We are an industrial fire-service contractor and build our own field equipment. Our crews fight fires in warehouses, tunnels and tank yards where a roof may fall or a vessel may burst. They need a tracked firefighting robot with a water cannon. It should drag a charged hose to the fire, aim the water by radio and send back pictures while the crew stays under cover.

The robot travels in a van, passes through ordinary doors and is lifted by four people. It works in spray, grit, smoke and radiant heat. A flat battery must be changed on site without dismantling the machine. Anyone standing beside it must be able to stop it.

This is a mid-priced machine: it may cost more than a portable ground monitor, but not what a military robot costs. Our shop does sheet metal, welding and machining. Tooling has to pay for itself within a year's run, and two fitters build each robot with hand tools.

| Need | Target or limit |
|---|---|
| Volume | 40 a year |
| Size, jet level | 1,200 x 600 x 800 mm (length, width, height) |
| Mass without hose | 90 kg at most |
| Supply and duty | 24 V; 2 h at a mean draw of 400 W |
| Travel | 3 km/h; 25° slope; 50 mm kerb |
| Hose pull | 600 N on hard ground |
| Hose connection | DN65 claw coupling, G2 thread |
| Water pressure | 8 bar working, 12 bar proof |
| Flow at 8 bar | 6 and 10 L/s, from jet to fog |
| Aim | 40° to each side; 10° down to 60° up |
| Stability | all tracks stay down on level ground at any aim and flow, also while pulling the hose |
| Load laid on top | 200 N |
| Protection | IP65 |

## Design

**What tries to tip it over**

At 8 bar water leaves at √(2 × 800,000 / 1,000) = 40 m/s. The jet therefore pushes back with 6 × 40 = 240 N, or 400 N at 10 L/s. The hose adds 600 N. A light robot has little to set against this, so stability shapes the layout more than strength does.

I budget 72 kg. The mass centre is estimated at 273 mm ahead of the last road wheel, so the weight holds 72 × 9.81 × 0.273 = 193 N m. Adding up the pieces suggests nearer 80 kg, which would hold about 215 N m. I work with the lower figure.

Pulling on the coupling, 331 mm up, the hose would take 600 × 0.331 = 199 N m and rear the robot by itself. It is strapped instead to a lug under the hull floor, 67 mm up, where it takes 40 N m. The lug costs ground clearance: 52 mm under it against 80 mm under the hull.

**Water above, electrics below**

The pipe could run through the hull and lower the jet. It would fill the 65 mm left between the battery's straps and the lid, and put joints at 12 bar among the electrics. I run it above the deck and accept a jet height of 586 mm.

The pipe is 60.3 x 2 mm stainless steel 304, whose plain wall sees 1.2 × 28.2 / 2 = 17 MPa at proof. The cannon's bends have a 50 mm bore: at 10 L/s the water runs at 5.1 m/s and one velocity head is 0.13 bar. In a 32 mm bore it would be 0.77 bar, and each bend loses a share of that.

The hull is 4 mm 5052-H32 sheet, which bends and welds well. Its 2 mm lid closes on foam with 22 screws. The 6 mm deck of 6061-T6 stands on four spacers that bear on the hull's rim, and on a beam welded to the rim's front, so it doesn't load the gasket.

**Fitting two drives between the tracks**

Both sprockets share one axis, which leaves each drive 134 mm of hull width. The motor alone is 150 mm long, so an in-line drive across the hull doesn't fit. Right-angle 25:1 reducers let the motors lie lengthwise.

Each motor gives 1.9 N m, so a sprocket gets 1.9 × 25 × 0.85 = 40 N m. Its 30 teeth at 18.3 mm give a pitch radius of 87 mm. A 600 N pull needs 300 × 0.087 = 26 N m a side. A 25° slope with a tenth of the weight as rolling drag needs 16 N m. At 120 rpm the robot covers 0.549 × 2 = 1.1 m/s.

At the 80 N m peak a track pulls with 915 N, 45 mm outside the shaft's bearing. An overhung sprocket would send that moment into the reducer's hollow output. An outer arm with a stub axle carries the other end. The stub places the arm, whose screws have 1.25 mm of play each way; arm and plate are then pinned.

Six road wheels a side run on fixed axles between rigid plates. This is simple, but the ride is hard. The raised idler lets the track climb a kerb. Its slotted plates are pushed by a jack screw and locked from outside, so the hull stays shut.

**Aiming against the jet**

The jet lies 30 mm beside the pan axis and turns the cannon with 400 × 0.03 = 12 N m. A spur gear would need a brake to hold that. A single-start worm with a 4.1° lead angle holds by itself while friction stays above 0.07. This is to be tested under the jet's shaking; if it creeps, the pan motor needs a brake. With 56 teeth, a 2 N m motor and an efficiency of only 0.25, it gives 28 N m, and I rate it at 25.

At 25 N m the worm thrusts with 25 / 0.035 = 710 N. One way a threaded ring takes this into the casting, the other way the floor of the worm's bore does, so the motor carries only torque.

The jet's line crosses the tilt axis, so tilting lifts only weight. About 4.5 kg of nozzle and water, even if all of it hung at the tip 275 mm out, would need 12 N m. The gear motor gives 25 N m and has a brake.

At proof pressure the water pushes each swivel apart with 1.2 × π/4 × 59² = 3,280 N. A four-point bearing takes that thrust and the tipping moment in 10 mm of width.

**Two flows from one nozzle**

A cone in the barrel's mouth leaves a 1.27 mm ring gap. Its 164 mm² would pass 6.6 L/s without losses, so about 6. One turn of the cone on its 1.25 mm thread opens the gap to 2.16 mm, for about 10 L/s. A ball clicks into place at each turn. The cone is set by hand with the line shut. An actuator slides the outer sleeve 20 mm to change jet to fog during work.

**How forty a year are made**

Hull, tray, control box and plates are laser cut and, where needed, bent; threads are tapped in jigs. Wheels, hubs and shafts are turned. The cannon's two curved bodies can't be bored from solid. Welded elbows would still need seats for bearings, gears and motors added. Both bodies are sand cast in A356 round one core each, with 1.5 to 2° of draft, then machined, hard anodised and painted outside. Whether one pair of patterns pays for itself within forty robots isn't shown; it has to be costed against welded bodies.

Tracks, reducers, motors, worm wheel, bearings, battery, valve, cameras and radios are bought.

**Power, stopping and leads**

The pack holds 25.6 × 34 = 870 Wh, or 2.2 h at 400 W. It slides out through a hatch in the nose with four screws; a way out through the lid would mean lifting off deck and cannon. Three stop buttons in series cut the current to the coils of the contactor and relay that feed all drives, and the brakes close. One in the rear wall alone would be out of reach from the front, so the deck has one on each front corner. They are potted, as the backs of these two lie open under the deck.

Eight plugs in the lid part the deck from the hull. One sleeved cable feeds the cannon through a slack coil that allows for panning. Four fog nozzles on the deck cool the robot.

**Order of building**

The hull is welded and coated first. Then come inner plates, drives, wheels, outer plates, arms and tracks. Electrics go in from above before the lid closes. The welded waterway is pressure tested and bolted to the deck, and the deck to the hull. The cannon follows, and the battery goes in last.

**Check against the brief**

- Size: met. 1,070 mm long with the nozzle level, 521 mm over the guard rollers, 698 mm high. The nozzle reaches about 175 mm past the bumper, so it is raised for driving; at 70° it stands about 860 mm high.
- Mass: 72 kg budgeted, perhaps 80; both are under 90. To be weighed.
- Supply and duty: 24 V is met. A new, full pack gives 2.2 h; once it has lost 8% with age it falls short of 2 h and must be replaced.
- Speed: met, 4.0 km/h. Slope: the torque suffices; grip to be tested. Kerb: to be tested, as the tow lug clears 50 mm by only 2.
- Hose pull: the drives suffice, but 600 N needs a grip factor of 600 / 706 = 0.85. To be tested, and doubtful on wet floors. Ballast up to 90 kg would lower that to 600 / 883 = 0.68. Against a level 10 L/s jet the tracks need 1,000 N, more than the weight: missed. The buyer must be asked whether less pull will do.
- Hose connection: met, a DN65 claw coupling on a G2 thread.
- Pressure and flows: to be tested.
- Aim: the joints reach 45° to each side and -15° to +70°; low aims with the water on wait for the props below.
- Stability: missed. At 6 L/s the level jet takes 141 N m, and 181 with full hose pull, against 193. At 10° down with full pull it takes 202 and rears. At 10 L/s a level jet takes 234; raised to 20° it takes 144. Level and turned 45° aside, it takes 283 × 0.586 = 166 N m sideways, against about 150 over the outer track. The controller works the fore-and-aft sum from pressure, slope, elevation and track current, and the sideways sum from the pan angle as well. Before either passes nine tenths of what the weight holds, 174 and 135 N m, it eases the tracks and raises the nozzle. That software is still to be written, and its limits must be set again from the weighed robot before release. It can't read the cone's setting from the pressure, so it must always reckon with 10 L/s. To keep every aim usable where it stands, the robot also needs two folding props with rubber feet before release, worked by radio, behind the tracks and further out than they are. Their reach is to be worked out for 10 L/s at 10° down, both ahead with full pull and turned aside; they add mass and take some grip from the tracks. They would drag on the move, so they are then folded and the controller keeps the nozzle raised: low aims while driving with the hose stay missed, and the buyer hasn't yet been asked about them. The model doesn't have the props yet.
- Load on top: to be tested, as the slotted deck plate carries it between the spacers and the front beam.
- Stopping by hand: seen from above, no point of the robot's edge is more than 0.4 m from one of the three buttons. The rear one sits 204 mm up behind the hose; reaching it in gloves is to be tested. None shuts the water: that needs a valve, which isn't in the model yet.
- Battery change: met, through the nose with four screws.
- Lifting by four: 18 to 20 kg each, by two deck handles and the bumpers; to be tested.
- IP65 and heat: to be tested. Several exposed parts have no IP class yet, among them the cannon's motors, actuator, limit sensors and video transmitter, the spray valve and the charging socket; they must be bought to IP65.
- Cost: not costed; to be priced before release.
- Aim and pictures by radio, building by two fitters with hand tools: to be tried on the first robot.

design.py (build123d, millimetres) builds the pieces and their assembly, and ends with product, the parts list, where each made piece names the folder of its shop programs. Its other words: bodies: what moves as one, the first standing still; joins: how the copies of a body hold; joints: a tree, each at 0 in the pose drawn; stops: copies that meet at the end of a range; couples: gears, screws, belts and cables; followers: pushed along until they touch; rolls: how it runs on the floor; cables: drawn only; order: each copy with the way it comes from, and how far; show: about six seconds of the product at work; along: threaded on before the wire is fixed; carries: the load of its use; yearly: how many are made in a year; spec: the ratings, loads, sizes and flows of such a product; drives: what moves each axis; tools: tool points with their payload. Part 1 of 6:

FILE: design.py
"""Tracked firefighting robot with an electric monitor. x: to its right, y: forward from the sprocket axis, z: up from the floor."""

from functools import cache
from math import acos, atan, atan2, cos, degrees, dist, hypot, pi, radians, sin, sqrt, tan

from build123d import *


# ---- Screw threads ----
PITCH = {3: 0.5, 4: 0.7, 5: 0.8, 6: 1.0, 8: 1.25, 10: 1.5}
CLEAR = {3: 3.4, 4: 4.5, 5: 5.5, 6: 6.6, 8: 9.0, 10: 11.0}
SINK = 2.24  # ISO 10642: head diameter over thread diameter
SIDES = (-1, 1)  # left, right
UP, DOWN, FRONT, REAR, RIGHT, LEFT = (0, 0, 1), (0, 0, -1), (0, 1, 0), (0, -1, 0), (1, 0, 0), (-1, 0, 0)

# ---- Hull ----
HULL_X, HULL_REAR, HULL_FRONT, HULL_BOTTOM, HULL_TOP, HULL_T = 138, -31, 638, 80, 268, 4
HULL_IN, FLOOR_TOP = HULL_X - HULL_T, HULL_BOTTOM + HULL_T
HULL_BEND = 6  # the nose
RIM_T, RIM_W, RIM_FRONT_W, SEAL_T, LID_T, BEAD_LAND = 8, 20, 75, 2, 2, 7
RIM_TOP = HULL_TOP + RIM_T
LID_TOP = RIM_TOP + SEAL_T + LID_T
THIN_SEAL_T, SEAL_SHEET, THIN_SEAL_SHEET = 1, 2.5, 1.2  # gaskets are squeezed from their sheet to their gap, by 20 and 17 %
LID_FOAM, LID_STOP = 3, (5.3, 8, SEAL_T)  # closed-cell foam, which the thin lid squeezes by a third, down to a stop at each screw
SPACER_SPIGOT, POST_D = 11, 4.2
LID_SCREWS = [(s * 127, y) for s in SIDES for y in range(-20, 621, 80)] + [(x, y) for x in (-42, 42) for y in (-20, 620)]
SOCKET_X, SOCKET_TAIL, PLUG_TOP = 100, 10, 44  # the deck unplugs from the hull, one cable to each plug
SOCKET_Y = {"camera": 131, "pressure": 155, "left side lamp": 279, "valve": 303, "right side lamp": 353, "probe": 501, "trunk": 525}
STOP_SOCKET = (-SOCKET_X, 439)  # its plug alone takes two leads, one from each stop button on the deck
LID_SOCKETS, DRAIN_AT = [(SOCKET_X, y) for y in SOCKET_Y.values()] + [STOP_SOCKET], (0, 278)
# Two breakers, the charging socket and the isolator lie in the rear half of the lid, sunk under the deck, and are worked through its slots
CONTROL_BREAKER, MONITOR_BREAKER, CHARGER_AT, ISOLATOR_AT = (-96, 143), (-96, 217), (SOCKET_X, 217), (-93, 291)
LID_UNITS, ISOLATOR, ISOLATOR_KNOB, ISOLATOR_HOLES, ISOLATOR_STUDS = [CHARGER_AT, CONTROL_BREAKER, MONITOR_BREAKER], (46, 62, 32), 34, 50, 32
PANEL_Y, PANEL_Z, PANEL_L, PANEL_H, PANEL_T = 330, 239, 434, 54, 2  # takes the rub of what the track carries; the wall behind it is shut
PANEL_SCREWS = [(u, v) for u in (-204, -68, 68, 204) for v in (-20, 20)]  # the lower row is reached with the track slack
EARTH_AT = (73, 249)  # the hull's bonding screw
COVER_X, COVER_Z, COVER_W, COVER_H, COVER_BASE, COVER_T = 86, 145, 86, 130, 5.5, 14
BLOCK_H, BLOCK_PITCH, BLOCK_W, BLOCK_BLEND, COVER_POCKET = 43, 57, 82, 1.5, 10
COVER_SCREWS = [(28, k * BLOCK_PITCH) for k in (-1, 0, 1)]
VENT_Z, VENT_SLOT, VENT_GRID = 139, (8, 3), (14, 15, 5, 7)
# A box welded behind the grille takes what comes through the slots and drains by the lowest row. Its vent faces the metal between the top two rows
VENT_BOX, VENT_POCKET, VENT_PLUG_Z = (72, 100, 10), (66, 94, 5), 2.5 * VENT_GRID[1]
METER_Z, METER_CUT, METER_FACE = 241, (58, 28), (61, 33)
BUTTON_X, BUTTON_Z, BUTTON_D = 17, 204, 19  # 19 mm panel switches
LAMP_X, LAMP_Z, LAMP_HOLES, LAMP_SIZE, LAMP_BASE, LEAD_HOLE = 88, 225, 76, (92, 26), 4, 5
AERIAL_X, AERIAL_Z, AERIAL_TOP = 85, 248, 416
RADIO_Z, RECEIVER_X, ENCODER_X = 251, (-107, -51), (51, 70)
EYE_Z = 246  # driving camera and head lamps in the nose
TOW_Y, TOW_LUG, TOW_EYE, TOW_DROP = 90, (100, 28, RIM_T), 12, 13  # the hose's strap is shackled here, so that it drags at the road wheels' height and not at the coupling

# ---- Inside the hull ----
TRAY_Y, TRAY_L, TRAY_X, TRAY_TOP, TRAY_FOOT, THIN_T = 158, 204, 94, 180, 22, 2
TRAY_SCREWS = [(s * 107, TRAY_Y + v) for s in SIDES for v in (-75, 75)]  # reached through the lid's opening with a 200 mm hex driver
DRIVER_AT, DRIVER_SIZE, DRIVER_HOLES = [(s * 60, 112) for s in SIDES], (58, 84, 32), 94
CONTACTOR_AT, FUSE_AT, SMALL_HOLES = (0, 86), (0, 142), 44
MAIN_BOARD_Y, MAIN_BOARD, MONITOR_BOARD, BOARD_T, BOARD_EDGE, POST_H = 214, (170, 84), (150, 84), 1.6, 5, 8
# The pack slides in through the nose, on two rails and under two straps, onto its socket. The hatch's pad holds it there
BATTERY, BATTERY_PLAY, PAD, PAD_T, PAD_SHEET = (190, 280, 100), 0.5, (160, 76), 9, 12
BATTERY_Y = HULL_FRONT + SEAL_T - PAD_T - BATTERY[1] / 2
SKID, SKID_X, SKID_SCREW_Y = (15, 270, 26), 80, (-115, 55)
BATTERY_REAR, BATTERY_Z = BATTERY_Y - BATTERY[1] / 2, FLOOR_TOP + SKID[2] + BATTERY[2] / 2
STRAP_Y, STRAP_W, STRAP_FOOT, STRAP_SCREW_X = (400, 536), 25, 19, 109
STRAP_X, STRAP_H = BATTERY[0] / 2 + BATTERY_PLAY + THIN_T, SKID[2] + BATTERY[2] + BATTERY_PLAY + THIN_T
HATCH, HATCH_OPENING, RIVET_NUT = (226, 144, HULL_T), (BATTERY[0] + 4, BATTERY[2] + 4), (7, 10, 19)  # the nut's shank, head and length; its head is the gasket's stop
HATCH_SCREWS = [(u * 62, v * 63) for u in SIDES for v in SIDES]
DOCK_W, DOCK_H, DOCK_FOOT, DOCK_Z, DOCK_NOSE, DOCK_BODY, DOCK_HOLES = 130, 92, 45, 145, (56, 26, 12), (60, 34, 30), 78
DOCK_FLANGE, DOCK_SCREWS, LEVEL_AT = 4.5, [(x, BATTERY_REAR + 32) for x in (-45, 0, 45)], (-80, 320)
STUD_X, DRIVER_STUDS, UNIT_H = 18, (17, 30), 42
MAIN_PLUGS = {"left tail lamp": (-69, -31), "left driver": (-56, -31), "receiver": (-42, -31), "stop": (43.5, -31), "meter": (-17, -31), "coil": (11, -31), "supply": (20, -31), "key": (31, -31),
              "encoder": (68, -14), "right driver": (56, -31), "right tail lamp": (69, -31), "left side lamp": (-68, 31), "left head lamp": (-56, 31), "probe": (12, 31), "valve": (22, 31),
              "monitor supply": (28, -19), "monitor": (38, 31), "right head lamp": (56, 31), "right side lamp": (68, 31), "pressure": (-18, 31), "inclinometer": (-38, 31), "deck stops": (-28, 31)}
MONITOR_PLUGS = {"tilt motor": (-58, -8), "actuator": (-36, -2), "tilt up": (-56, 31), "tilt down": (-43, 31), "pan left": (-30, 31), "pan right": (-17, 31), "trunk": (40, -8), "pan motor": (57, 9), "sender": (60, 24)}

# ---- Running gear ----
TRACK_X, TRACK_W, BAND_T, TOOTH_H, CLEAT_H, LANE_W, GUIDE_W, GUIDE_H = 186, 82, 4.5, 4.5, 6, 40, 14, 8
# Each pitch has its own pad and guide lug, so only the band bends: round the idler 6 mm stay open between them
LANE_PAD, GUIDE_LUG = (11, 9), (8, 5)  # length at the root and at the tip
AXLE_Z, TRACK_PITCH, TRACK_LUGS, SPROCKET_TEETH, GAP_D, DISC_T = 140, 18.3, 99, 30, 9, 12
SPROCKET_D = SPROCKET_TEETH * TRACK_PITCH / pi - BAND_T  # the pitch lies on the cords, in the middle of the band
GAP_R = SPROCKET_D / 2 - 0.7
DISC_RECESS = (92, 150, 8)  # from, to, depth, on the face toward the hub
HUB_D, HUB_SPIGOT, HUB_PCD, HUB_L, HUB_X = 86, 52, 70, 62, 155
DISC_PIN, DISC_PIN_ANGLE, DISC_PIN_HOLE = (4, 10), 45, (4.2, 6)  # a pin in each face of the hub keeps the teeth of both discs in line
WHEEL_Y, WHEEL_Z, WHEEL_D = range(70, 571, 100), 59, 88
ROLLER_Y, ROLLER_Z, ROLLER_D = (170, 360), 189, 63
IDLER_Y, IDLER_Z, IDLER_D = 660, 185, 71
WHEEL_W, GROOVE_W, GROOVE_D = 54, 18, 43
WHEEL_HOLE, WHEEL_HOLE_PCD = (16, 44), 62  # six lightening holes in a road wheel's inner face
WHEEL_X = TRACK_X - WHEEL_W / 2
GUARD_Y, GUARD_Z, GUARD_D, GUARD_W, GUARD_CAP_T, GUARD_PCD, GUARD_GAP = (120, 220, 420, 520), 44, 44, 11, 3, 33, 4.5
PLATE_T, FRAME_SPAN, PLATE_TOP, PLATE_BOTTOM, STRIP_T, LOBE_R = 6, 84, 181, 38, 5, 21
INNER_FACE = HULL_X + PLATE_T
OUTER_X = INNER_FACE + FRAME_SPAN
OUTER_FACE = OUTER_X + PLATE_T
STRIP_FACE = OUTER_FACE + STRIP_T
STANDOFF_THREADS, AXLE_THREAD, STUB_THREAD, DISC_CBORE = ((8, 18), (6, 16)), 21, 15, (11, 6.5)
STANDOFFS, STANDOFF_D, TRIM_D, TRIM_T = [(563, 120), (404, 121), (268, 160)], 20, 22, 5
SLOT_W, SLANT = 7, 17
LEVEL_SLOTS = [(450, 160, 50), (460, 131, 50), (470, 102, 50), (123, 88, 70)]  # y, z, length
PLATE_WINDOWS, WINDOW_Z, PLATE_WINDOW_H = [(177, 146), (336, 100), (460, 76)], 125, 82  # y and length, in the inner plates
SLANT_SLOTS, SLANT_SLOT_Z, SLANT_SLOT_L = (367, 340, 313, 248, 213), 131, 56
ARM_T, ARM_R, ARM_L, ARM_EDGE = 12, 33, 182, 1
# The stub places the arm, whose screws have 1.25 of play each way against 1.0 in the frame. Once they are tight, the plate is drilled through the arm for the pin
ARM_HOLE, ARM_CBORE, ARM_WASHER, ARM_PIN, ARM_PIN_AT = 7.5, (13, 7.5), (5.3, 10, 2), (4, 18), (141, 22)
ARM_PIN_HOLE = ARM_PIN[0] - 0.03
ARM_SCREWS = [(round(y - v * tan(radians(SLANT)), 1), v) for y in (123, 171) for v in (-18, 0, 18)]
ARM_LINES, ARM_RIBS, ARM_GROOVE = [(round(58 - v * tan(radians(SLANT))), v) for v in (-20, 0, 20)], [(144, -3), (152, -3)], (3, 1)
TENSION_T, TENSION_BOLTS, TENSION_SLOTS = 8, [(563, 170), (516, 170), (569, 149), (522, 149)], [(550, 170), (556, 149)]
BLIND_NUT, BLIND_SHANK, BLIND_THREAD, END_FLOAT = (16, 14), (10.5, 2), 11.5, 0.2  # closed nuts in the hull's side take the tension bolts
STANDOFF_SEAL, ROLLER_SEAL = (8.7, 13, 1), (10.7, 16, 1.5)  # bonded seals under the heads inside the hull
BAR, BAR_HOLES, FIXED_BAR_Y, PUSH_BAR_Y = (96, 25, 10), (90, 12), 490, 586
WHEEL_BEARING, GUARD_BEARING, SHAFT_BEARING = (17, 35, 10), (8, 22, 7), (25, 42, 9)  # 6003, 608, 6905

# ---- Track drive ----
HOUSING_PLATE, HOUSING_BOSS, HOUSING_L, PILOT_L, SHAFT_SEAL = (62, 120), 48, 18, 2, (30, 40, 5)
REDUCER_BOLTS = [(u, v) for u in (-17, 17) for v in (-38, 38)]
REDUCER_D, REDUCER_REACH, REDUCER_RATIO, MOTOR_FACE, MOTOR_SQUARE, MOTOR_L, MOTOR_PCD = 52, 88, 25, 50, 60, 150, 70
SHAFT_X, SHAFT_STUB = 108, 16
DRIVE_KEY, HUB_KEY = (5, 5, 25, 3, 14), (8, 7, 36, 4, 72)  # DIN 6885: width, height, length, seat depth, middle along the shaft

# ---- Deck ----
DECK_TOP, DECK_T, DECK_X, DECK_REAR, DECK_FRONT, DECK_CORNER = 300, 6, 237, -44, 704, (80, 68)
DECK_UNDER, DECK_MID = DECK_TOP - DECK_T, 326
DECK_SLOT_Y, DECK_SLOT_L, DECK_COLUMNS = range(143, 514, 74), 48, [(-106, 73), (0, 90), (106, 73)]
HANDLE_X, HANDLE_Y, HANDLE_SPAN, HAND_HOLE = 184, 252, 192, (40, 156)
RAIL_X, RAIL, RAIL_SCREW_Y = 230, (16, 572, 30), range(126, 527, 100)
RAIL_FACE, RAIL_Z = RAIL_X + RAIL[0] / 2, DECK_UNDER - RAIL[2] / 2
SIDE_LAMP_Y, SIDE_LAMP_HOLES, SIDE_LAMP_SIZE = 297, 97, (112, 28)
BEAM_L, BEAM_SCREW_X, BEAM_Y = 380, 172, HULL_FRONT + RAIL[0] / 2  # the beam under the deck's nose
BUMPER_D, BUMPER_WALL, BUMPER_R, BUMPER_Z, BUMPER_END, BUMPER_KNEE, BUMPER_REACH = 16, 1.5, 32, 278, 287, 325, 401
TAB, TAB_Y, TAB_BOLTS = (76, 28, 6), 272, (248, 272)  # from the deck's middle
G14_PITCH, G12_PITCH, G2_PITCH = 1.337, 1.814, 2.309
SPRAYER_X, SPRAYER_Y, G14, G12, G2 = 186, (85, 543), 13.157, 20.955, 59.614  # ISO 228 pipe threads G1/4, G1/2, G2
DECK_BOLTS = [(s * 101, -21) for s in SIDES]
DECK_STOP = (206, 622)  # a stop button on each front corner, between the rail's end and the beam's

# ---- Waterway ----
PIPE_D, PIPE_WALL, PIPE_Z, PIPE_REAR, BORE = 60.3, 2, 331, -88, 50
NIPPLE_Y, NIPPLE_L, COUPLING_Y = -112, 34, -137
BRANCH_Y, BRANCH_D, BRANCH_L, VALVE_LEAN = 430, 16, 31, 35
GAUGE_Y = 180  # a second branch, for the pressure sensor
STRAINER_RIM, STRAINER_SEAT, STRAINER_L = (52, 5), 28, 250  # its 1 mm mesh guards the nozzle's gap and the sprayers; it pulls out through the coupling
SADDLE_Y, SADDLE_L, SADDLE_X, SADDLE_TOP, SADDLE_FOOT, STEEL_T = 42, 116, 36, 368, 62, 3
SADDLE_SCREWS = [(s * 51, SADDLE_Y + v) for s in SIDES for v in (-46, 46)]
CAMERA_Z, CAMERA_D, CAMERA_L, CAMERA_SCREWS = 415, 76, 80, (-8, 89)
HOOD_Y, HOOD_L, HOOD_R, HOOD_NECK, HOOD_BEND, HOOD_BOTTOM, HOOD_SCREW_Y, HOOD_SCREW_Z = 4, 99, 39.5, 20, 4, 346, (53, 87), 355
PAN_Y, PEDESTAL_L, PEDESTAL_X, PEDESTAL_TOP, PEDESTAL_LEAN, PEDESTAL_FOOT = 630, 144, 72, 370, 15, 118
PEDESTAL_BOLT_X, PEDESTAL_REAR_Y, PEDESTAL_SLOT, PROBE_SCREWS, PROBE_DOWN = 105, 578, (18, 6.6), (-56, -30), 16
FLANGE_D, FLANGE_PCD, FLANGE_TURN, PIPE_FLANGE_T, BASE_FLANGE_T, RISER_SOCKET, WELD_BORE = 140, 118, 60, 10, 9, 7, 58.3
BASE_Z = PEDESTAL_TOP + PIPE_FLANGE_T + SEAL_T

TURRET_Z, TILT_Z, TILT_FACE, JET_X = 402, 586, 12, -30
TILT_H = TILT_Z - TURRET_Z
SWIVEL_D, SWIVEL_BEARING, RETAINER_T, RETAINER_BORE, RETAINER_PCD, RETAINER_ANGLES = 94, (60, 78, 10), 10, 66.8, 86, (60, 113, 247, 300)
RETAINER_CBORE, BACKLASH = (10, 4.5), 0.05
DUST_RING, DUST_GROOVE = (66, 2), (69.4, 1.5, 2.65)  # an O-ring in the retainer keeps spray and grit from the bearing; the groove's diameter, start and width
PAN_STOP, STOP_PIN, STOP_PIN_R, STOP_PIN_UP, STOP_GROOVE = 48, (6, 20), 41.5, 5, (6.4, 4.5)  # a dowel clocks the base on the pipe, and ends the pan in the retainer's groove
SHOULDER_D, SHOULDER_L, SEAL_BORE, SEAL_LAND, O_RING, O_GROOVE, CLIP_GROOVE = 66, 5, 59, 58.6, (55, 2.5), 3.3, (57, 2.15)
PAN_CLIP, PAN_RINGS, PAN_SPIGOT, PAN_CHAMBER = 24, (31.4, 37.1), 40.5, (75, 26.5)  # from the turret's lower face
TILT_CLIP, TILT_RINGS, TILT_SPIGOT, TILT_CHAMBER = 10, (17.4, 23.1), 27, (74, 14)  # from the tilt housing's face
TUBE_D, TUBE_Z, RISER_X, FIRST_BEND, TUBE_BEND = 64, 65, 95, 33, 37
BOSSES, BOSS_D, BOSS_Y, TURRET_BLEND, ELBOW_BLEND = [(30, 80), (RISER_X, 118), (66, 178)], 20, -58, 3, 2.5
GREASE_BOSS_D, GREASE_WAY, GREASE_THREAD, PAN_GREASE, TILT_GREASE, HOUSING_BEAD = 16, 3, 7.5, (10, -53, 15), (24, 0, TILT_H + 52), (0.8, 6)
WEEP_D, WEEP_DEPTH, PAN_WEEP, TILT_WEEP = 2, 20, (140, 27), (235, 20)  # angle and height of the mouth. Each drains the land between two O-rings, so the chambers stay shut and dry
MODULE, WHEEL_TEETH, WORM_PD, WORM_WHEEL_D, WORM_WHEEL_W, WORM_SEAT, WORM_L = 1.25, 56, 17.5, 74, 10, 59.5, 24
LEAD_ANGLE = degrees(atan(MODULE / WORM_PD))
WORM_LEAD = pi * MODULE / cos(radians(LEAD_ANGLE))
WORM_WHEEL_PD = WHEEL_TEETH * WORM_LEAD / pi
WORM_Y, WORM_Z, WORM_PAD_X = round((WORM_WHEEL_PD + WORM_PD) / 2, 2), PAN_CLIP - WORM_WHEEL_W / 2, 44
WORM_TAIL_X, WORM_HEAD_X, TAIL_BEARING, HEAD_BEARING = -25, 23.5, (8, 22, 7), (10, 26, 8)  # 708 and 7000, face to face: the worm thrusts with 710 N, 1280 N at peak
# A threaded ring takes that thrust into the casting. It is run in until the worm has no end play, and set with threadlocker; the motor carries only its own torque
ADJUSTER_THREAD, ADJUSTER_L, ADJUSTER_NOSE, ADJUSTER_X, MOTOR_PILOT = (28, 1), 9.5, 3, WORM_HEAD_X + HEAD_BEARING[2], (29, 2.5)
ADJUSTER_TAP_X, ADJUSTER_TRAVEL, SPANNER_HOLES = ADJUSTER_X + 2, 0.5, (3.2, 4, 19)  # the holes' diameter, depth and span
PAN_MOTOR_SCREWS, PAD_CUTTER = [(62, WORM_Z - 9), (62, WORM_Z + 9), (25, WORM_Z)], 18
ELBOW_BEND, ELBOW_FLANGE, ELBOW_FLANGE_T, ELBOW_FACE, NOZZLE_PCD = 34, 68, 10, 60, 74
ELBOW_HUB_D, ELBOW_HUB_X, FLAG_T, FLAG_D, FLAG_BORE, FLAG_SCREWS = 50, -72, 3, 54, 18, (18, 8)
TILT_SHAFT, TILT_TANG, COUPLER, COUPLER_SLOT, HUB_SLOT = 15, (10, 16), (25.95, 34, 12), (17.5, 10.05), (26, 13)  # an Oldham slider floats 1.25 each way, against 0.7 of error in the bracket
SLOT_CORNER = 1.7  # small, so that the shaft's flats stay on the slot's straight flanks
LUG_ROOT, LUG_CUTTER = 44, 10
LUG_W, LUG_TOP, ACTUATOR_H, ACTUATOR_TAIL, ACTUATOR_EYE, STROKE = 12, 63, 55, 53, 240, 20
BRACKET_X, BRACKET_T, BRACKET_BEND, GEARHEAD, GEARHEAD_L, GEARHEAD_PCD = -83, 5, 7, 75, 40, 86
BRACKET_Y = PAN_Y + BOSS_Y - BRACKET_T
TILT_SENSORS, TILT_SENSOR_R, TILT_SENSOR_L, STOP_BOLT, CLIP_SCREW = (-50, 50), 48, 30, (593, 623), (620, 516)
UPPER_STOP = (620, 537.5)  # a screw's head that the flag meets at 75 degrees
SENSOR_BLOCK, SENSOR_BLOCK_AT, SENSOR_BLOCK_SCREWS, PAN_SENSORS = (30, 86, 20), (623, 440), (590, 620), [(-58, PAN_Y - 29), (-58, PAN_Y + 29)]
PAN_SENSOR_Z, SENSOR_GAP, LIMIT_PCD, LIMIT_ANGLES = TURRET_Z + 0.5, 1, 130, (104, 256)  # a steel screw head trips each pan sensor just past 45 degrees
BOX, BOX_Z, BOX_RIM_T, BOX_RIM_W, BOX_LID_T, BOX_EAR = (194, 150, 60), 546, 4, 10, 3, (31, 100)
BOX_LID_SCREWS = [(u, v) for u in (-66, 0, 66) for v in (-70, 70)] + [(u, v) for u in (-92, 92) for v in (-48, 0, 48)]
BOX_SCREWS = [(u, v) for u in (-45, 80) for v in (-57, 57)]
BOX_GLANDS = {"tilt motor": (-70, 522), "sensors": (-42, 545), "trunk": (42, 522), "sender": (78, 545)}
SMALL_GLANDS = {"actuator": (-63, 548), "pan motor": (52, 547)}
SENDER, SENDER_Y, SENDER_Z, SENDER_SCREWS = (28, 46, 190), 530, 505, (500, 580)
BARREL_START, BARREL_L, BARREL_D, BARREL_FLANGE, BARREL_RING = ELBOW_FACE + THIN_SEAL_T, 187, 59.5, (88, 8), 164
GUIDE_RING, GUIDE_RINGS = (57, 59.95, 9.7), (64, 171)  # the sleeve rides on two PTFE rings that lie twice as far apart as the actuator is off its axis
SPIDER_D, SPIDER_T, SPIDER_HUB, VANE_T, STEM_D, STEM_L = 54, 15, 16, 3, 12, 166.3
BAFFLE_THREAD, BAFFLE_L, KNOB_D, FLUSH_TURNS, STEM_SEAT = (10, 1.25, 19), 29, 34, 5, SPIDER_T + STEM_L
STEM_TAIL_D, STEM_END, BAFFLE_WASHER = 8, STEM_SEAT + BAFFLE_L + FLUSH_TURNS * BAFFLE_THREAD[1], (4.3, 12, 1)
DETENT_Z, DETENT_FLAT, PLUNGER, PLUNGER_BALL, PLUNGER_STROKE = 24, (0.6, 10), (5, 12), 3, 0.8  # a ball plunger clicks onto the stem's flat once a turn
DETENT_MID = STEM_SEAT + DETENT_Z + FLUSH_TURNS * BAFFLE_THREAD[1] / 2
SLEEVE_START, SLEEVE_L, SLEEVE_D, SLEEVE_TAIL, SLEEVE_NOSE, YOKE_T, YOKE_GAP, YOKE_W = 121, 154, 72, (68, 104), (84, 27), 16, 10, 32
YOKE_SLIT, YOKE_EAR, YOKE_CLAMP_X = 3.2, (55, 21), -47

# ---- Turned outlines: (diameter, place along the axis) ----
HUB_OUT = [(HUB_SPIGOT - 1, 0), (HUB_SPIGOT - 0.05, 0.5), (HUB_SPIGOT - 0.05, 2), (HUB_D - 1, 2), (HUB_D, 2.5), (HUB_D, HUB_L - 2.5), (HUB_D - 1, HUB_L - 2), (HUB_SPIGOT - 0.05, HUB_L - 2), (HUB_SPIGOT - 0.05, HUB_L - 0.5), (HUB_SPIGOT - 1, HUB_L)]
HUB_IN = [(26, 0), (25, 0.5), (25, HUB_L - 10), (34.98, HUB_L - 10), (34.98, HUB_L - 0.5), (36, HUB_L)]
SHAFT_OUT = [(15, 0), (SHAFT_STUB, 0.5), (SHAFT_STUB, 28), (24, 28), (25, 28.5), (25, 37), (29, 37), (30, 38), (30, 47), (24.97, 47), (24.97, 96), (23, 97)]
STUB_OUT = [(16, 0), (17, 0.5), (17, 10), (22, 10), (22, 26.5), (21, 27)]
PIPE_FLANGE_OUT = [(FLANGE_D, 0), (FLANGE_D, PIPE_FLANGE_T - 0.5), (FLANGE_D - 1, PIPE_FLANGE_T)]
PIPE_FLANGE_IN = [(61.5, 0), (60.5, 0.5), (60.5, RISER_SOCKET), (WELD_BORE, RISER_SOCKET), (WELD_BORE, PIPE_FLANGE_T)]  # the riser's end lies open, and is welded from above
NIPPLE_OUT = [(G2 - 3.6, 0), (G2, 1.8), (G2, 22), (G2 - 3.6, 23.8), (G2 - 3.6, NIPPLE_L)]
NIPPLE_IN = [(STRAINER_RIM[0] + 1, 0), (STRAINER_RIM[0], 0.5), (STRAINER_RIM[0], STRAINER_SEAT), (BORE - 1, STRAINER_SEAT), (BORE - 1, NIPPLE_L - 2), (BORE + 3, NIPPLE_L)]
BRANCH_OUT = [(BRANCH_D - 1.2, 0), (BRANCH_D - 0.2, 0.5), (BRANCH_D - 0.2, 3), (18, 3), (18, 16), (G12, 17.5), (G12, BRANCH_L - 1.5), (18, BRANCH_L)]
BRANCH_IN = [(11, 0), (11, BRANCH_L)]
BASE_H = TURRET_Z - BASE_Z
BASE_OUT = [(FLANGE_D, 0), (FLANGE_D, BASE_FLANGE_T - 1), (FLANGE_D - 2, BASE_FLANGE_T), (SHOULDER_D, BASE_FLANGE_T), (SHOULDER_D, BASE_H - 0.8), (SHOULDER_D - 0.6, BASE_H), (60, BASE_H), (60, BASE_H + 9.5), (WORM_SEAT + 0.06, BASE_H + 10),
            (WORM_SEAT + 0.06, BASE_H + PAN_CLIP - 1), (SEAL_LAND, BASE_H + PAN_CLIP), (SEAL_LAND, BASE_H + PAN_SPIGOT - 0.6), (SEAL_LAND - 0.8, BASE_H + PAN_SPIGOT)]
BASE_GROOVES = [(CLIP_GROOVE[0], BASE_H + PAN_CLIP, CLIP_GROOVE[1])] + [(O_RING[0], BASE_H + z - O_GROOVE / 2, O_GROOVE) for z in PAN_RINGS]  # diameter, start, width
BARREL_OUT = [(BARREL_FLANGE[0], 0), (BARREL_FLANGE[0], BARREL_FLANGE[1] - 1), (BARREL_FLANGE[0] - 2, BARREL_FLANGE[1]), (BARREL_D, BARREL_FLANGE[1]), (BARREL_D, BARREL_L - 2), (BARREL_D - 1.5, BARREL_L)]
BARREL_IN = [(SPIDER_D + 1, 0), (SPIDER_D, 0.5), (SPIDER_D, SPIDER_T), (BORE, SPIDER_T), (BORE, 100), (42, 125), (42, BARREL_L - 5), (52, BARREL_L)]
BARREL_GROOVES = [(55.6, BARREL_RING - O_GROOVE / 2, O_GROOVE)] + [(GUIDE_RING[0], z - 0.1, GUIDE_RING[2] + 0.2) for z in GUIDE_RINGS]
SLEEVE_OUT = [(SLEEVE_TAIL[0] - 2, 0), (SLEEVE_TAIL[0], 1), SLEEVE_TAIL, (SLEEVE_D, SLEEVE_TAIL[1] + 2), (SLEEVE_D, SLEEVE_L - SLEEVE_NOSE[1]), (SLEEVE_NOSE[0] - 2, SLEEVE_L - SLEEVE_NOSE[1]),
              (SLEEVE_NOSE[0], SLEEVE_L - SLEEVE_NOSE[1] + 1), (SLEEVE_NOSE[0], SLEEVE_L - 3), (SLEEVE_NOSE[0] - 6, SLEEVE_L)]
SLEEVE_IN = [(62, 0), (60, 3), (60, SLEEVE_L - 8), (72, SLEEVE_L)]
STEM_OUT = [(6.4, 0), (8, 0.8), (8, SPIDER_T - 4), (6.2, SPIDER_T - 3), (6.2, SPIDER_T), (STEM_D, SPIDER_T), (STEM_D, STEM_SEAT), (8.2, STEM_SEAT), (8.2, STEM_SEAT + 3), (BAFFLE_THREAD[0], STEM_SEAT + 4),
            (BAFFLE_THREAD[0], STEM_SEAT + 16), (STEM_TAIL_D, STEM_SEAT + 17), (STEM_TAIL_D, STEM_END - 0.5), (STEM_TAIL_D - 1, STEM_END)]
# The baffle is set by hand with the line shut. On its shoulder the cone stands 1.3 off the barrel's mouth: 6 L/s and 240 N at 8 bar.
# One click out it stands 2.2 off: 10 L/s and 400 N. Against the washer, with the sleeve back, the gap is 5.7 and flushes at 2 bar
BAFFLE_OUT = [(37, 0), (53, 8), (53, 12), (49, 14), (KNOB_D, 14), (KNOB_D, BAFFLE_L - 1), (KNOB_D - 2, BAFFLE_L)]
ADJUSTER_OUT = [(25, 0), (25.6, 0.3), (25.6, ADJUSTER_NOSE - 0.2), (ADJUSTER_THREAD[0], ADJUSTER_NOSE + 0.5), (ADJUSTER_THREAD[0], ADJUSTER_L - 0.7), (ADJUSTER_THREAD[0] - 1.4, ADJUSTER_L)]
ADJUSTER_IN = [(21.5, 0), (21.5, 1), (11, 1), (11, ADJUSTER_L)]


def wheel_outline(d):
    """Outside, inside and guide groove of a track wheel."""
    seat, width = WHEEL_BEARING[1] - 0.02, WHEEL_BEARING[2]
    inside = [(seat + 1, 0), (seat, 0.5), (seat, width), (29, width), (29, WHEEL_W - width), (seat, WHEEL_W - width), (seat, WHEEL_W - 0.5), (seat + 1, WHEEL_W)]
    return [(d - 3, 0), (d, 1.5), (d, WHEEL_W - 1.5), (d - 3, WHEEL_W)], inside, [(GROOVE_D, (WHEEL_W - GROOVE_W) / 2, GROOVE_W)]


def axle_outline(shoulder, length):
    return [(21, 0), (22, 0.5), (22, shoulder), (WHEEL_BEARING[0], shoulder), (WHEEL_BEARING[0], length - 0.5), (WHEEL_BEARING[0] - 1, length)]


def plain(d, length, edge=0.5):
    """A round bar with both ends chamfered."""
    return [(d - 2 * edge, 0), (d, edge), (d, length - edge), (d - 2 * edge, length)]


def bored(d, length, edge=0.0):
    return [(d + 2 * edge, 0), (d, edge), (d, length - edge), (d + 2 * edge, length)] if edge else [(d, 0), (d, length)]


AXLE_OUT = axle_outline(WHEEL_X - INNER_FACE, FRAME_SPAN)
IDLER_AXLE_OUT = axle_outline(WHEEL_X - INNER_FACE - TENSION_T, OUTER_FACE - INNER_FACE - TENSION_T)
GUARD_IN = [(18, 0), (18, GUARD_W - 7), (22, GUARD_W - 7), (22, GUARD_W - 0.4), (22.8, GUARD_W)]


# ---- Sketches and features that many pieces share ----
def circle_of(d, angles):
    return [(d / 2 * cos(radians(a)), d / 2 * sin(radians(a))) for a in angles]


def rounded_edges(corners, closed=True):
    """Lines and arcs through corners (x, y) or (x, y, radius)."""
    points, knots = [Vector(*c[:2]) for c in corners], []
    for k, (corner, p) in enumerate(zip(corners, points)):
        if len(corner) < 3 or not corner[2]:
            knots.append((p, None, p))
            continue
        a, b = (points[k - 1] - p).normalized(), (points[(k + 1) % len(points)] - p).normalized()
        half = acos(a.dot(b)) / 2
        reach = corner[2] / tan(half)
        knots.append((p + a * reach, p + (a + b).normalized() * corner[2] * (1 / sin(half) - 1), p + b * reach))
    edges = []
    for k, (start, middle, end) in enumerate(knots):
        if middle is not None:
            edges.append(Edge.make_three_point_arc(start, middle, end))
        if (closed or k + 1 < len(knots)) and (end - knots[(k + 1) % len(knots)][0]).length > 1e-6:
            edges.append(Edge.make_line(end, knots[(k + 1) % len(knots)][0]))
    return edges


def outline(corners):
    return Face(Wire(rounded_edges(corners)))


def folded(corners, thickness):
    """Section of a bent sheet. corners: one face of it, (x, y, inside radius); the metal lies to the left of the way."""
    points = [Vector(*c[:2]) for c in corners]
    ways = [(b - a).normalized() for a, b in zip(points, points[1:])]
    near, far = [], []
    for k, p in enumerate(points):
        before, after = ways[max(k - 1, 0)], ways[min(k, len(ways) - 1)]
        across = Vector(-(before + after).Y, (before + after).X) * (thickness / (1 + before.dot(after)))
        r, turns_left = corners[k][2] if len(corners[k]) > 2 else 0, before.cross(after).Z > 0
        near.append((p.X, p.Y, r and r + thickness * turns_left))
        far.append((p.X + across.X, p.Y + across.Y, r and r + thickness * (not turns_left)))
    return outline(near + far[::-1])


def hat(half, height, foot, thickness, lean=0):
    """Section of a hat standing on y = 0: half its width over the crown, its height and the reach of its feet."""
    knee = half + (height - thickness) * tan(radians(lean))
    right = [(foot, thickness), (knee, thickness, thickness), (half, height, thickness)]
    return folded(right + [(-c[0], *c[1:]) for c in right[::-1]], thickness)


def turned(outside, inside=None, grooves=()):
    """Half section of a round piece, to revolve about Z."""
    inside = inside or [(0, outside[0][1]), (0, outside[-1][1])]
    section = outline([(d / 2, z) for d, z in [*outside, *inside[::-1]]])
    beyond = max(outside)[0]
    for d, start, width in grooves:
        section -= outline([(d / 2, start), (beyond, start), (beyond, start + width), (d / 2, start + width)])
    return Plane.XZ * section


def facing(point, way, x_dir=None):
    """A place whose z axis points that way."""
    return Location(Plane(point, x_dir=x_dir or (FRONT if abs(way[0]) > 0.9 else RIGHT), z_dir=way))


def on(points, z):
    return [(x, y, z) for x, y in points]


def pin(points, d, length, way=UP, mode=Mode.ADD):
    """Round bosses that start at the points."""
    with Locations(*[facing(p, way) for p in points]):
        Cylinder(d / 2, length, align=(Align.CENTER, Align.CENTER, Align.MIN), mode=mode)


def drill(points, d, depth, way=DOWN):
    pin(points, d, depth, way, Mode.SUBTRACT)


def cone(points, d, depth, way):
    with Locations(*[facing(p, way) for p in points]):
        Cone(d / 2, 0, depth, align=(Align.CENTER, Align.CENTER, Align.MIN), mode=Mode.SUBTRACT)


def drill_blind(points, d, depth, way=DOWN):
    """A hole that ends in the drill's point."""
    drill(points, d, depth, way)
    cone([Vector(p) + Vector(way) * depth for p in points], d, 0.3 * d, way)


def tap_blind(points, size, depth, way=DOWN):
    """A thread, with three pitches of core hole and the drill's point behind it."""
    core, drilled = round(size - PITCH[size] + 0.01, 1), depth + 3 * PITCH[size]
    drill(points, size, depth, way)
    drill_blind(points, core, drilled, way)


def countersink(points, size, depth, way=DOWN):
    drill(points, CLEAR[size], depth, way)
    cone(points, SINK * size, SINK * size / 2, way)


def counterbore(points, size, depth, head, head_depth, way=DOWN):
    drill(points, CLEAR[size], depth, way)
    drill(points, head, head_depth, way)


def block(centre, size, r=0, mode=Mode.ADD):
    """A block about its centre, its upright edges rounded."""
    x, y, z = centre
    corners = [(x + u * size[0] / 2, y + v * size[1] / 2, r) for u, v in ((-1, -1), (1, -1), (1, 1), (-1, 1))]
    extrude(Pos(0, 0, z - size[2] / 2) * outline(corners), size[2], dir=UP, mode=mode)


def hexagon(across_flats, start, height):
    extrude(Pos(0, 0, start) * outline(circle_of(across_flats / cos(pi / 6), range(0, 360, 60))), height, dir=UP)


def round_piece(outside, inside=None, grooves=()):
    with BuildPart() as piece:
        revolve(turned(outside, inside, grooves), Axis.Z)
    return piece.part


def board_holes(size):
    return [(u * (size[0] / 2 - BOARD_EDGE), v * (size[1] / 2 - BOARD_EDGE)) for u in (-1, 0, 1) for v in SIDES]


def both(x, *rest):
    return [(s * x, *rest) for s in SIDES]


# ---- Hull ----
HULL_MID, HULL_L = (HULL_REAR + HULL_FRONT) / 2, HULL_FRONT - HULL_REAR
LAMP_SCREWS = [(s * LAMP_X + u * LAMP_HOLES / 2, LAMP_Z) for s in SIDES for u in SIDES]
STRAP_SCREWS = [(s * STRAP_SCREW_X, y) for s in SIDES for y in STRAP_Y]
SKID_SCREWS = [(s * SKID_X, BATTERY_Y + v) for s in SIDES for v in SKID_SCREW_Y]
LEVEL_SCREWS = [(LEVEL_AT[0], LEVEL_AT[1] + s * SMALL_HOLES / 2) for s in SIDES]
ISOLATOR_SCREWS = [(ISOLATOR_AT[0], ISOLATOR_AT[1] + s * ISOLATOR_HOLES / 2) for s in SIDES]
SPACER_AT = DECK_BOLTS + both(PEDESTAL_BOLT_X, PEDESTAL_REAR_Y)


def make_hull_floor():
    with BuildPart() as floor:
        with BuildSketch(Plane.YZ):
            add(folded([(HULL_REAR + HULL_T, HULL_BOTTOM), (HULL_FRONT, HULL_BOTTOM, HULL_BEND), (HULL_FRONT, HULL_TOP)], HULL_T))
        extrude(amount=HULL_IN, both=True)
        with BuildSketch(Plane.XZ.offset(-HULL_FRONT)):
            with Locations((0, BATTERY_Z)):
                RectangleRounded(*HATCH_OPENING, 3)
        extrude(amount=HULL_T, mode=Mode.SUBTRACT)
        drill([(u, HULL_FRONT, BATTERY_Z + v) for u, v in HATCH_SCREWS], RIVET_NUT[0], HULL_T, REAR)
        drill(on(TRAY_SCREWS + STRAP_SCREWS + DOCK_SCREWS + LEVEL_SCREWS, FLOOR_TOP), 4, HULL_T)
        drill(on(SKID_SCREWS, FLOOR_TOP), 5, HULL_T)
        drill([(x, HULL_FRONT, EYE_Z) for x, _ in LAMP_SCREWS], 3, HULL_T, REAR)  # head lamps
        drill(both(LAMP_X, HULL_FRONT, EYE_Z), LEAD_HOLE + 1.5, HULL_T, REAR)
        drill([(0, HULL_FRONT, EYE_Z)], BUTTON_D + 0.3, HULL_T, REAR)
        drill([(*DRAIN_AT, FLOOR_TOP)], 12.3, HULL_T)
    return floor.part


def make_tow_lug():
    length, drop, t = TOW_LUG
    with BuildPart() as lug:
        with BuildSketch():
            add(outline([(-25, 0), (-12, -drop, 12), (12, -drop, 12), (length - 25, -4), (length - 25, 0)]))
        extrude(amount=t)
        drill([(0, -TOW_DROP, t)], TOW_EYE, t)
    return lug.part


def make_battery_hatch():
    with BuildPart() as hatch:  # left bright, to throw back the fire's heat
        block((0, 0, HATCH[2] / 2), HATCH, 10)
        drill(on(HATCH_SCREWS, HATCH[2]), CLEAR[5], HATCH[2])
    return hatch.part


def make_hatch_gasket():
    with BuildPart() as gasket:
        with BuildSketch():
            RectangleRounded(*HATCH[:2], 10)
            RectangleRounded(*HATCH_OPENING, 3, mode=Mode.SUBTRACT)
        extrude(amount=LID_FOAM)
        drill(on(HATCH_SCREWS, LID_FOAM), RIVET_NUT[1] + 0.5, LID_FOAM)
    return gasket.part


def make_hull_side():
    with BuildPart() as side:
        with BuildSketch():
            add(outline([(HULL_REAR, HULL_BOTTOM), (HULL_FRONT, HULL_BOTTOM, HULL_BEND + HULL_T), (HULL_FRONT, HULL_TOP), (HULL_REAR, HULL_TOP)]))
        extrude(amount=HULL_T)
        drill([(0, AXLE_Z, HULL_T)], HOUSING_BOSS + 0.4, HULL_T)
        drill([(u, AXLE_Z + v, HULL_T) for u, v in REDUCER_BOLTS], CLEAR[6], HULL_T)
        drill(on(STANDOFFS, HULL_T), CLEAR[8], HULL_T)
        drill(on(TENSION_BOLTS, HULL_T), BLIND_SHANK[0], HULL_T)
        drill([(y, ROLLER_Z, HULL_T) for y in ROLLER_Y], CLEAR[10], HULL_T)
        drill([(PANEL_Y + u, PANEL_Z + v, HULL_T) for u, v in PANEL_SCREWS] + [(*EARTH_AT, HULL_T)], 4, HULL_T)
    return side.part

def make_rear_wall():
    with BuildPart() as wall:
        with BuildSketch():
            with Locations((0, HULL_BOTTOM)):
                Rectangle(2 * HULL_IN, HULL_TOP - HULL_BOTTOM, align=(Align.CENTER, Align.MIN))
            with Locations((0, METER_Z)):
                Rectangle(*METER_CUT, mode=Mode.SUBTRACT)
            with Locations((0, VENT_Z)), GridLocations(*VENT_GRID):
                SlotOverall(*VENT_SLOT, mode=Mode.SUBTRACT)
        extrude(amount=HULL_T)
        drill(both(BUTTON_X, BUTTON_Z, HULL_T), BUTTON_D + 0.3, HULL_T)
        drill(on(LAMP_SCREWS, HULL_T), 3, HULL_T)
        drill(both(LAMP_X, LAMP_Z, HULL_T), LEAD_HOLE + 1.5, HULL_T)
        drill(both(AERIAL_X, AERIAL_Z, HULL_T), 8.3, HULL_T)
        drill([(s * (COVER_X + u), COVER_Z + v, HULL_T) for s in SIDES for u, v in COVER_SCREWS], 4, HULL_T)
        countersink([(x, RADIO_Z, HULL_T) for x in RECEIVER_X + ENCODER_X], 4, HULL_T)
    return wall.part


def make_vent_box():
    with BuildPart() as box:
        block((0, 0, VENT_BOX[2] / 2), VENT_BOX, 6)
        block((0, 0, VENT_POCKET[2] / 2), VENT_POCKET, 3.5, Mode.SUBTRACT)
        drill([(0, VENT_PLUG_Z, VENT_BOX[2])], 12, VENT_BOX[2])
    return box.part


def hull_top(opening, land=BEAD_LAND):
    """land: what stays free at the front, for the beam's weld."""
    with BuildSketch() as top:
        with Locations((0, HULL_MID - land / 2)):
            RectangleRounded(2 * HULL_X, HULL_L - land, 2)
        if opening:
            with Locations((0, HULL_MID - (RIM_FRONT_W - RIM_W) / 2)):
                RectangleRounded(2 * (HULL_X - RIM_W), HULL_L - RIM_W - RIM_FRONT_W, 10, mode=Mode.SUBTRACT)
    return top.sketch


def make_hull_rim():
    with BuildPart() as rim:
        extrude(hull_top(opening=True, land=0), RIM_T)
        drill(on(LID_SCREWS, RIM_T), 5, RIM_T)
        drill(on(SPACER_AT, RIM_T), 6, RIM_T)
    return rim.part


def make_lid_gasket():
    with BuildPart() as gasket:
        extrude(hull_top(opening=True), LID_FOAM)
        drill(on(LID_SCREWS, LID_FOAM), LID_STOP[1], LID_FOAM)
        drill(on(SPACER_AT, LID_FOAM), SPACER_SPIGOT + 0.5, LID_FOAM)
    return gasket.part


def make_hull_lid():
    with BuildPart() as lid:
        extrude(hull_top(opening=False), LID_T)
        drill(on(LID_SCREWS, LID_T), CLEAR[5], LID_T)
        drill(on(SPACER_AT, LID_T), SPACER_SPIGOT + 0.5, LID_T)
        drill(on(LID_SOCKETS, LID_T), 16.3, LID_T)
        drill(on(LID_UNITS, LID_T), BUTTON_D + 0.3, LID_T)
        drill([(*ISOLATOR_AT, LID_T)], ISOLATOR_KNOB + 1, LID_T)
        drill(on(ISOLATOR_SCREWS, LID_T), CLEAR[4], LID_T)
    return lid.part


def make_side_panel():
    with BuildPart() as panel:
        block((0, 0, PANEL_T / 2), (PANEL_L, PANEL_H, PANEL_T), 3)
        drill(on(PANEL_SCREWS, PANEL_T), CLEAR[4], PANEL_T)
    return panel.part


def make_rear_cover():
    with BuildPart() as cover:
        with BuildSketch():
            RectangleRounded(COVER_W, COVER_H, 5)
        extrude(amount=COVER_BASE)
        with BuildSketch(Plane.XY.offset(COVER_BASE)):
            with GridLocations(0, BLOCK_PITCH, 1, 2):
                RectangleRounded(BLOCK_W, BLOCK_H, 3)
        extrude(amount=COVER_T - COVER_BASE)
        fillet([edge for wire in cover.faces().filter_by(Axis.Z).sort_by(Axis.Z)[1].inner_wires() for edge in wire.edges()], BLOCK_BLEND)
        chamfer(cover.edges().group_by(Axis.Z)[-1], 1)
        with BuildSketch():  # lightening pockets
            with GridLocations(0, BLOCK_PITCH, 1, 2):
                RectangleRounded(BLOCK_W - 8, BLOCK_H - 8, 6)
        extrude(amount=COVER_POCKET, mode=Mode.SUBTRACT)
        drill(on(COVER_SCREWS, COVER_BASE), CLEAR[4], COVER_BASE)
    return cover.part


def make_tray():
    height = TRAY_TOP - FLOOR_TOP
    with BuildPart() as tray:
        with BuildSketch(Plane.XZ):
            add(hat(TRAY_X, height, TRAY_X + TRAY_FOOT, THIN_T))
        extrude(amount=TRAY_L / 2, both=True)
        drill([(x, y - TRAY_Y, THIN_T) for x, y in TRAY_SCREWS], CLEAR[4], THIN_T)
        drill([(x, y - TRAY_Y, height) for x, y in UNIT_SCREWS], CLEAR[4], THIN_T)
        drill([(x, y + MAIN_BOARD_Y - TRAY_Y, height) for x, y in board_holes(MAIN_BOARD)], POST_D, THIN_T)
    return tray.part


UNIT_SCREWS = [(x, y + s * DRIVER_HOLES / 2) for x, y in DRIVER_AT for s in SIDES] + [(x, y + s * SMALL_HOLES / 2) for x, y in (CONTACTOR_AT, FUSE_AT) for s in SIDES]


def make_battery_strap():
    with BuildPart() as strap:
        with BuildSketch(Plane.XZ):
            add(hat(STRAP_X, STRAP_H, STRAP_X + STRAP_FOOT, THIN_T))
        extrude(amount=STRAP_W / 2, both=True)
        drill(both(STRAP_SCREW_X, 0, THIN_T), CLEAR[4], THIN_T)
    return strap.part


def make_battery_pad():
    with BuildPart() as pad:
        block((0, 0, PAD_SHEET / 2), (*PAD, PAD_SHEET), 8)
    return pad.part


def make_battery_rail():
    with BuildPart() as rail:
        Box(*SKID)
        countersink([(0, v, SKID[2] / 2) for v in SKID_SCREW_Y], 5, SKID[2])
    return rail.part


DOCK_Y = BATTERY_REAR - HULL_T


def make_battery_stop():
    with BuildPart() as stop:
        with BuildSketch(Plane.YZ):
            add(folded([(DOCK_Y, FLOOR_TOP + DOCK_H), (DOCK_Y, FLOOR_TOP, HULL_BEND), (BATTERY_REAR + DOCK_FOOT, FLOOR_TOP)], HULL_T))
        extrude(amount=DOCK_W / 2, both=True)
        with BuildSketch(Plane.XZ.offset(-BATTERY_REAR)):
            with Locations((0, DOCK_Z)):
                RectangleRounded(DOCK_NOSE[0] + 2, DOCK_NOSE[1] + 2, 3)
        extrude(amount=HULL_T, mode=Mode.SUBTRACT)
        drill(both(DOCK_HOLES / 2, DOCK_Y, DOCK_Z), 4, HULL_T, FRONT)
        drill(on(DOCK_SCREWS, FLOOR_TOP + HULL_T), CLEAR[4], HULL_T)
    return stop.part


def circuit_board(size):
    with BuildPart() as board:
        block((0, 0, BOARD_T / 2), (*size, BOARD_T))
        drill(on(board_holes(size), BOARD_T), 3.2, BOARD_T)
    return board.part


def make_main_board():
    return circuit_board(MAIN_BOARD)


def make_monitor_board():
    return circuit_board(MONITOR_BOARD)


# ---- Track drive ----
def make_bearing_housing():
    _, seat, width = SHAFT_BEARING
    with BuildPart() as housing:
        pin([(0, 0, 0)], HOUSING_BOSS, HOUSING_L)
        block((0, 0, HULL_T + PLATE_T / 2), (*HOUSING_PLATE, PLATE_T), 10)
        drill([(0, 0, 0)], seat, PILOT_L + width, UP)
        drill([(0, 0, 0)], SHAFT_SEAL[1], HOUSING_L, UP)
        cone([(0, 0, 0)], seat + 1, seat / 2 + 0.5, UP)
        countersink(on(REDUCER_BOLTS, HULL_T + PLATE_T), 6, PLATE_T)
    return housing.part


def key_seat(key, shaft_d):
    width, _, length, depth, middle = key
    with BuildSketch(Plane.YZ.offset(shaft_d / 2 - depth)) as seat:
        with Locations((0, middle)):
            SlotOverall(length, width, rotation=90)
    return seat.sketch


def make_drive_shaft():
    with BuildPart() as shaft:
        revolve(turned(SHAFT_OUT), Axis.Z)
        extrude(key_seat(DRIVE_KEY, SHAFT_STUB), DRIVE_KEY[3], mode=Mode.SUBTRACT)
        extrude(key_seat(HUB_KEY, SHAFT_BEARING[0]), HUB_KEY[3], mode=Mode.SUBTRACT)
    return shaft.part


HUB_HOLES = circle_of(HUB_PCD, range(0, 360, 90))
HUB_PINS = circle_of(HUB_PCD, (DISC_PIN_ANGLE, -DISC_PIN_ANGLE))  # in the outer and the inner face
HUB_KEYWAY = 15.8  # from the axis, DIN 6885 for 25 mm


def make_sprocket_hub():
    with BuildPart() as hub:
        revolve(turned(HUB_OUT, HUB_IN), Axis.Z)
        block((HUB_KEYWAY / 2, 0, HUB_L / 2), (HUB_KEYWAY, HUB_KEY[0], HUB_L), mode=Mode.SUBTRACT)
        tap_blind(on(HUB_HOLES, HUB_L - 2), 6, 16)
        tap_blind(on(HUB_HOLES, 2), 6, 16, UP)
        drill_blind([(*HUB_PINS[0], HUB_L - 2)], DISC_PIN[0], DISC_PIN[1] / 2)
        drill_blind([(*HUB_PINS[1], 2)], DISC_PIN[0], DISC_PIN[1] / 2, UP)
    return hub.part


TOOTH_GAPS = circle_of(2 * GAP_R, range(0, 360, 360 // SPROCKET_TEETH))


def make_sprocket_disc():
    with BuildPart() as disc:
        with BuildSketch():
            Circle(SPROCKET_D / 2)
            Circle(HUB_SPIGOT / 2, mode=Mode.SUBTRACT)
            with Locations(*TOOTH_GAPS):
                Circle(GAP_D / 2, mode=Mode.SUBTRACT)
        extrude(amount=DISC_T)
        with BuildSketch():
            Circle(DISC_RECESS[1] / 2)
            Circle(DISC_RECESS[0] / 2, mode=Mode.SUBTRACT)
        extrude(amount=DISC_RECESS[2], mode=Mode.SUBTRACT)
        counterbore(on(HUB_HOLES, DISC_T), 6, DISC_T, *DISC_CBORE)
        drill(on(HUB_PINS[:1], 0), *DISC_PIN_HOLE, UP)
    return disc.part


def make_stub_axle():
    with BuildPart() as stub:
        revolve(turned(STUB_OUT), Axis.Z)
        tap_blind([(0, 0, STUB_OUT[-1][1])], 8, STUB_THREAD)
    return stub.part


def sprocket_arm(hand):
    lean = ARM_R * tan(radians(SLANT))
    with BuildPart() as arm:
        with BuildSketch():
            add(outline([(-hand * ARM_R, -ARM_R, ARM_R), (hand * (ARM_L + lean), -ARM_R, 6), (hand * (ARM_L - lean), ARM_R, 6), (-hand * ARM_R, ARM_R, ARM_R)]))
        extrude(amount=ARM_T)
        chamfer(arm.edges().group_by(Axis.Z)[-1], ARM_EDGE)
        with BuildSketch(Plane.XY.offset(ARM_T)):
            with Locations(*[(hand * y, v) for y, v in ARM_LINES]):
                SlotOverall(88, ARM_GROOVE[0])
            with Locations(*[(hand * y, v) for y, v in ARM_RIBS]):
                SlotOverall(44, ARM_GROOVE[0], rotation=90 + hand * SLANT)
        extrude(amount=-ARM_GROOVE[1], mode=Mode.SUBTRACT)
        drill([(hand * y, v, ARM_T) for y, v in ARM_SCREWS], ARM_HOLE, ARM_T)
        drill([(hand * y, v, ARM_T) for y, v in ARM_SCREWS], *ARM_CBORE)
        drill([(hand * ARM_PIN_AT[0], ARM_PIN_AT[1], ARM_T)], ARM_PIN_HOLE, ARM_T)
        countersink([(0, 0, ARM_T)], 8, ARM_T)
    return arm.part


def make_left_arm():
    return sprocket_arm(-1)


def make_right_arm():
    return sprocket_arm(1)
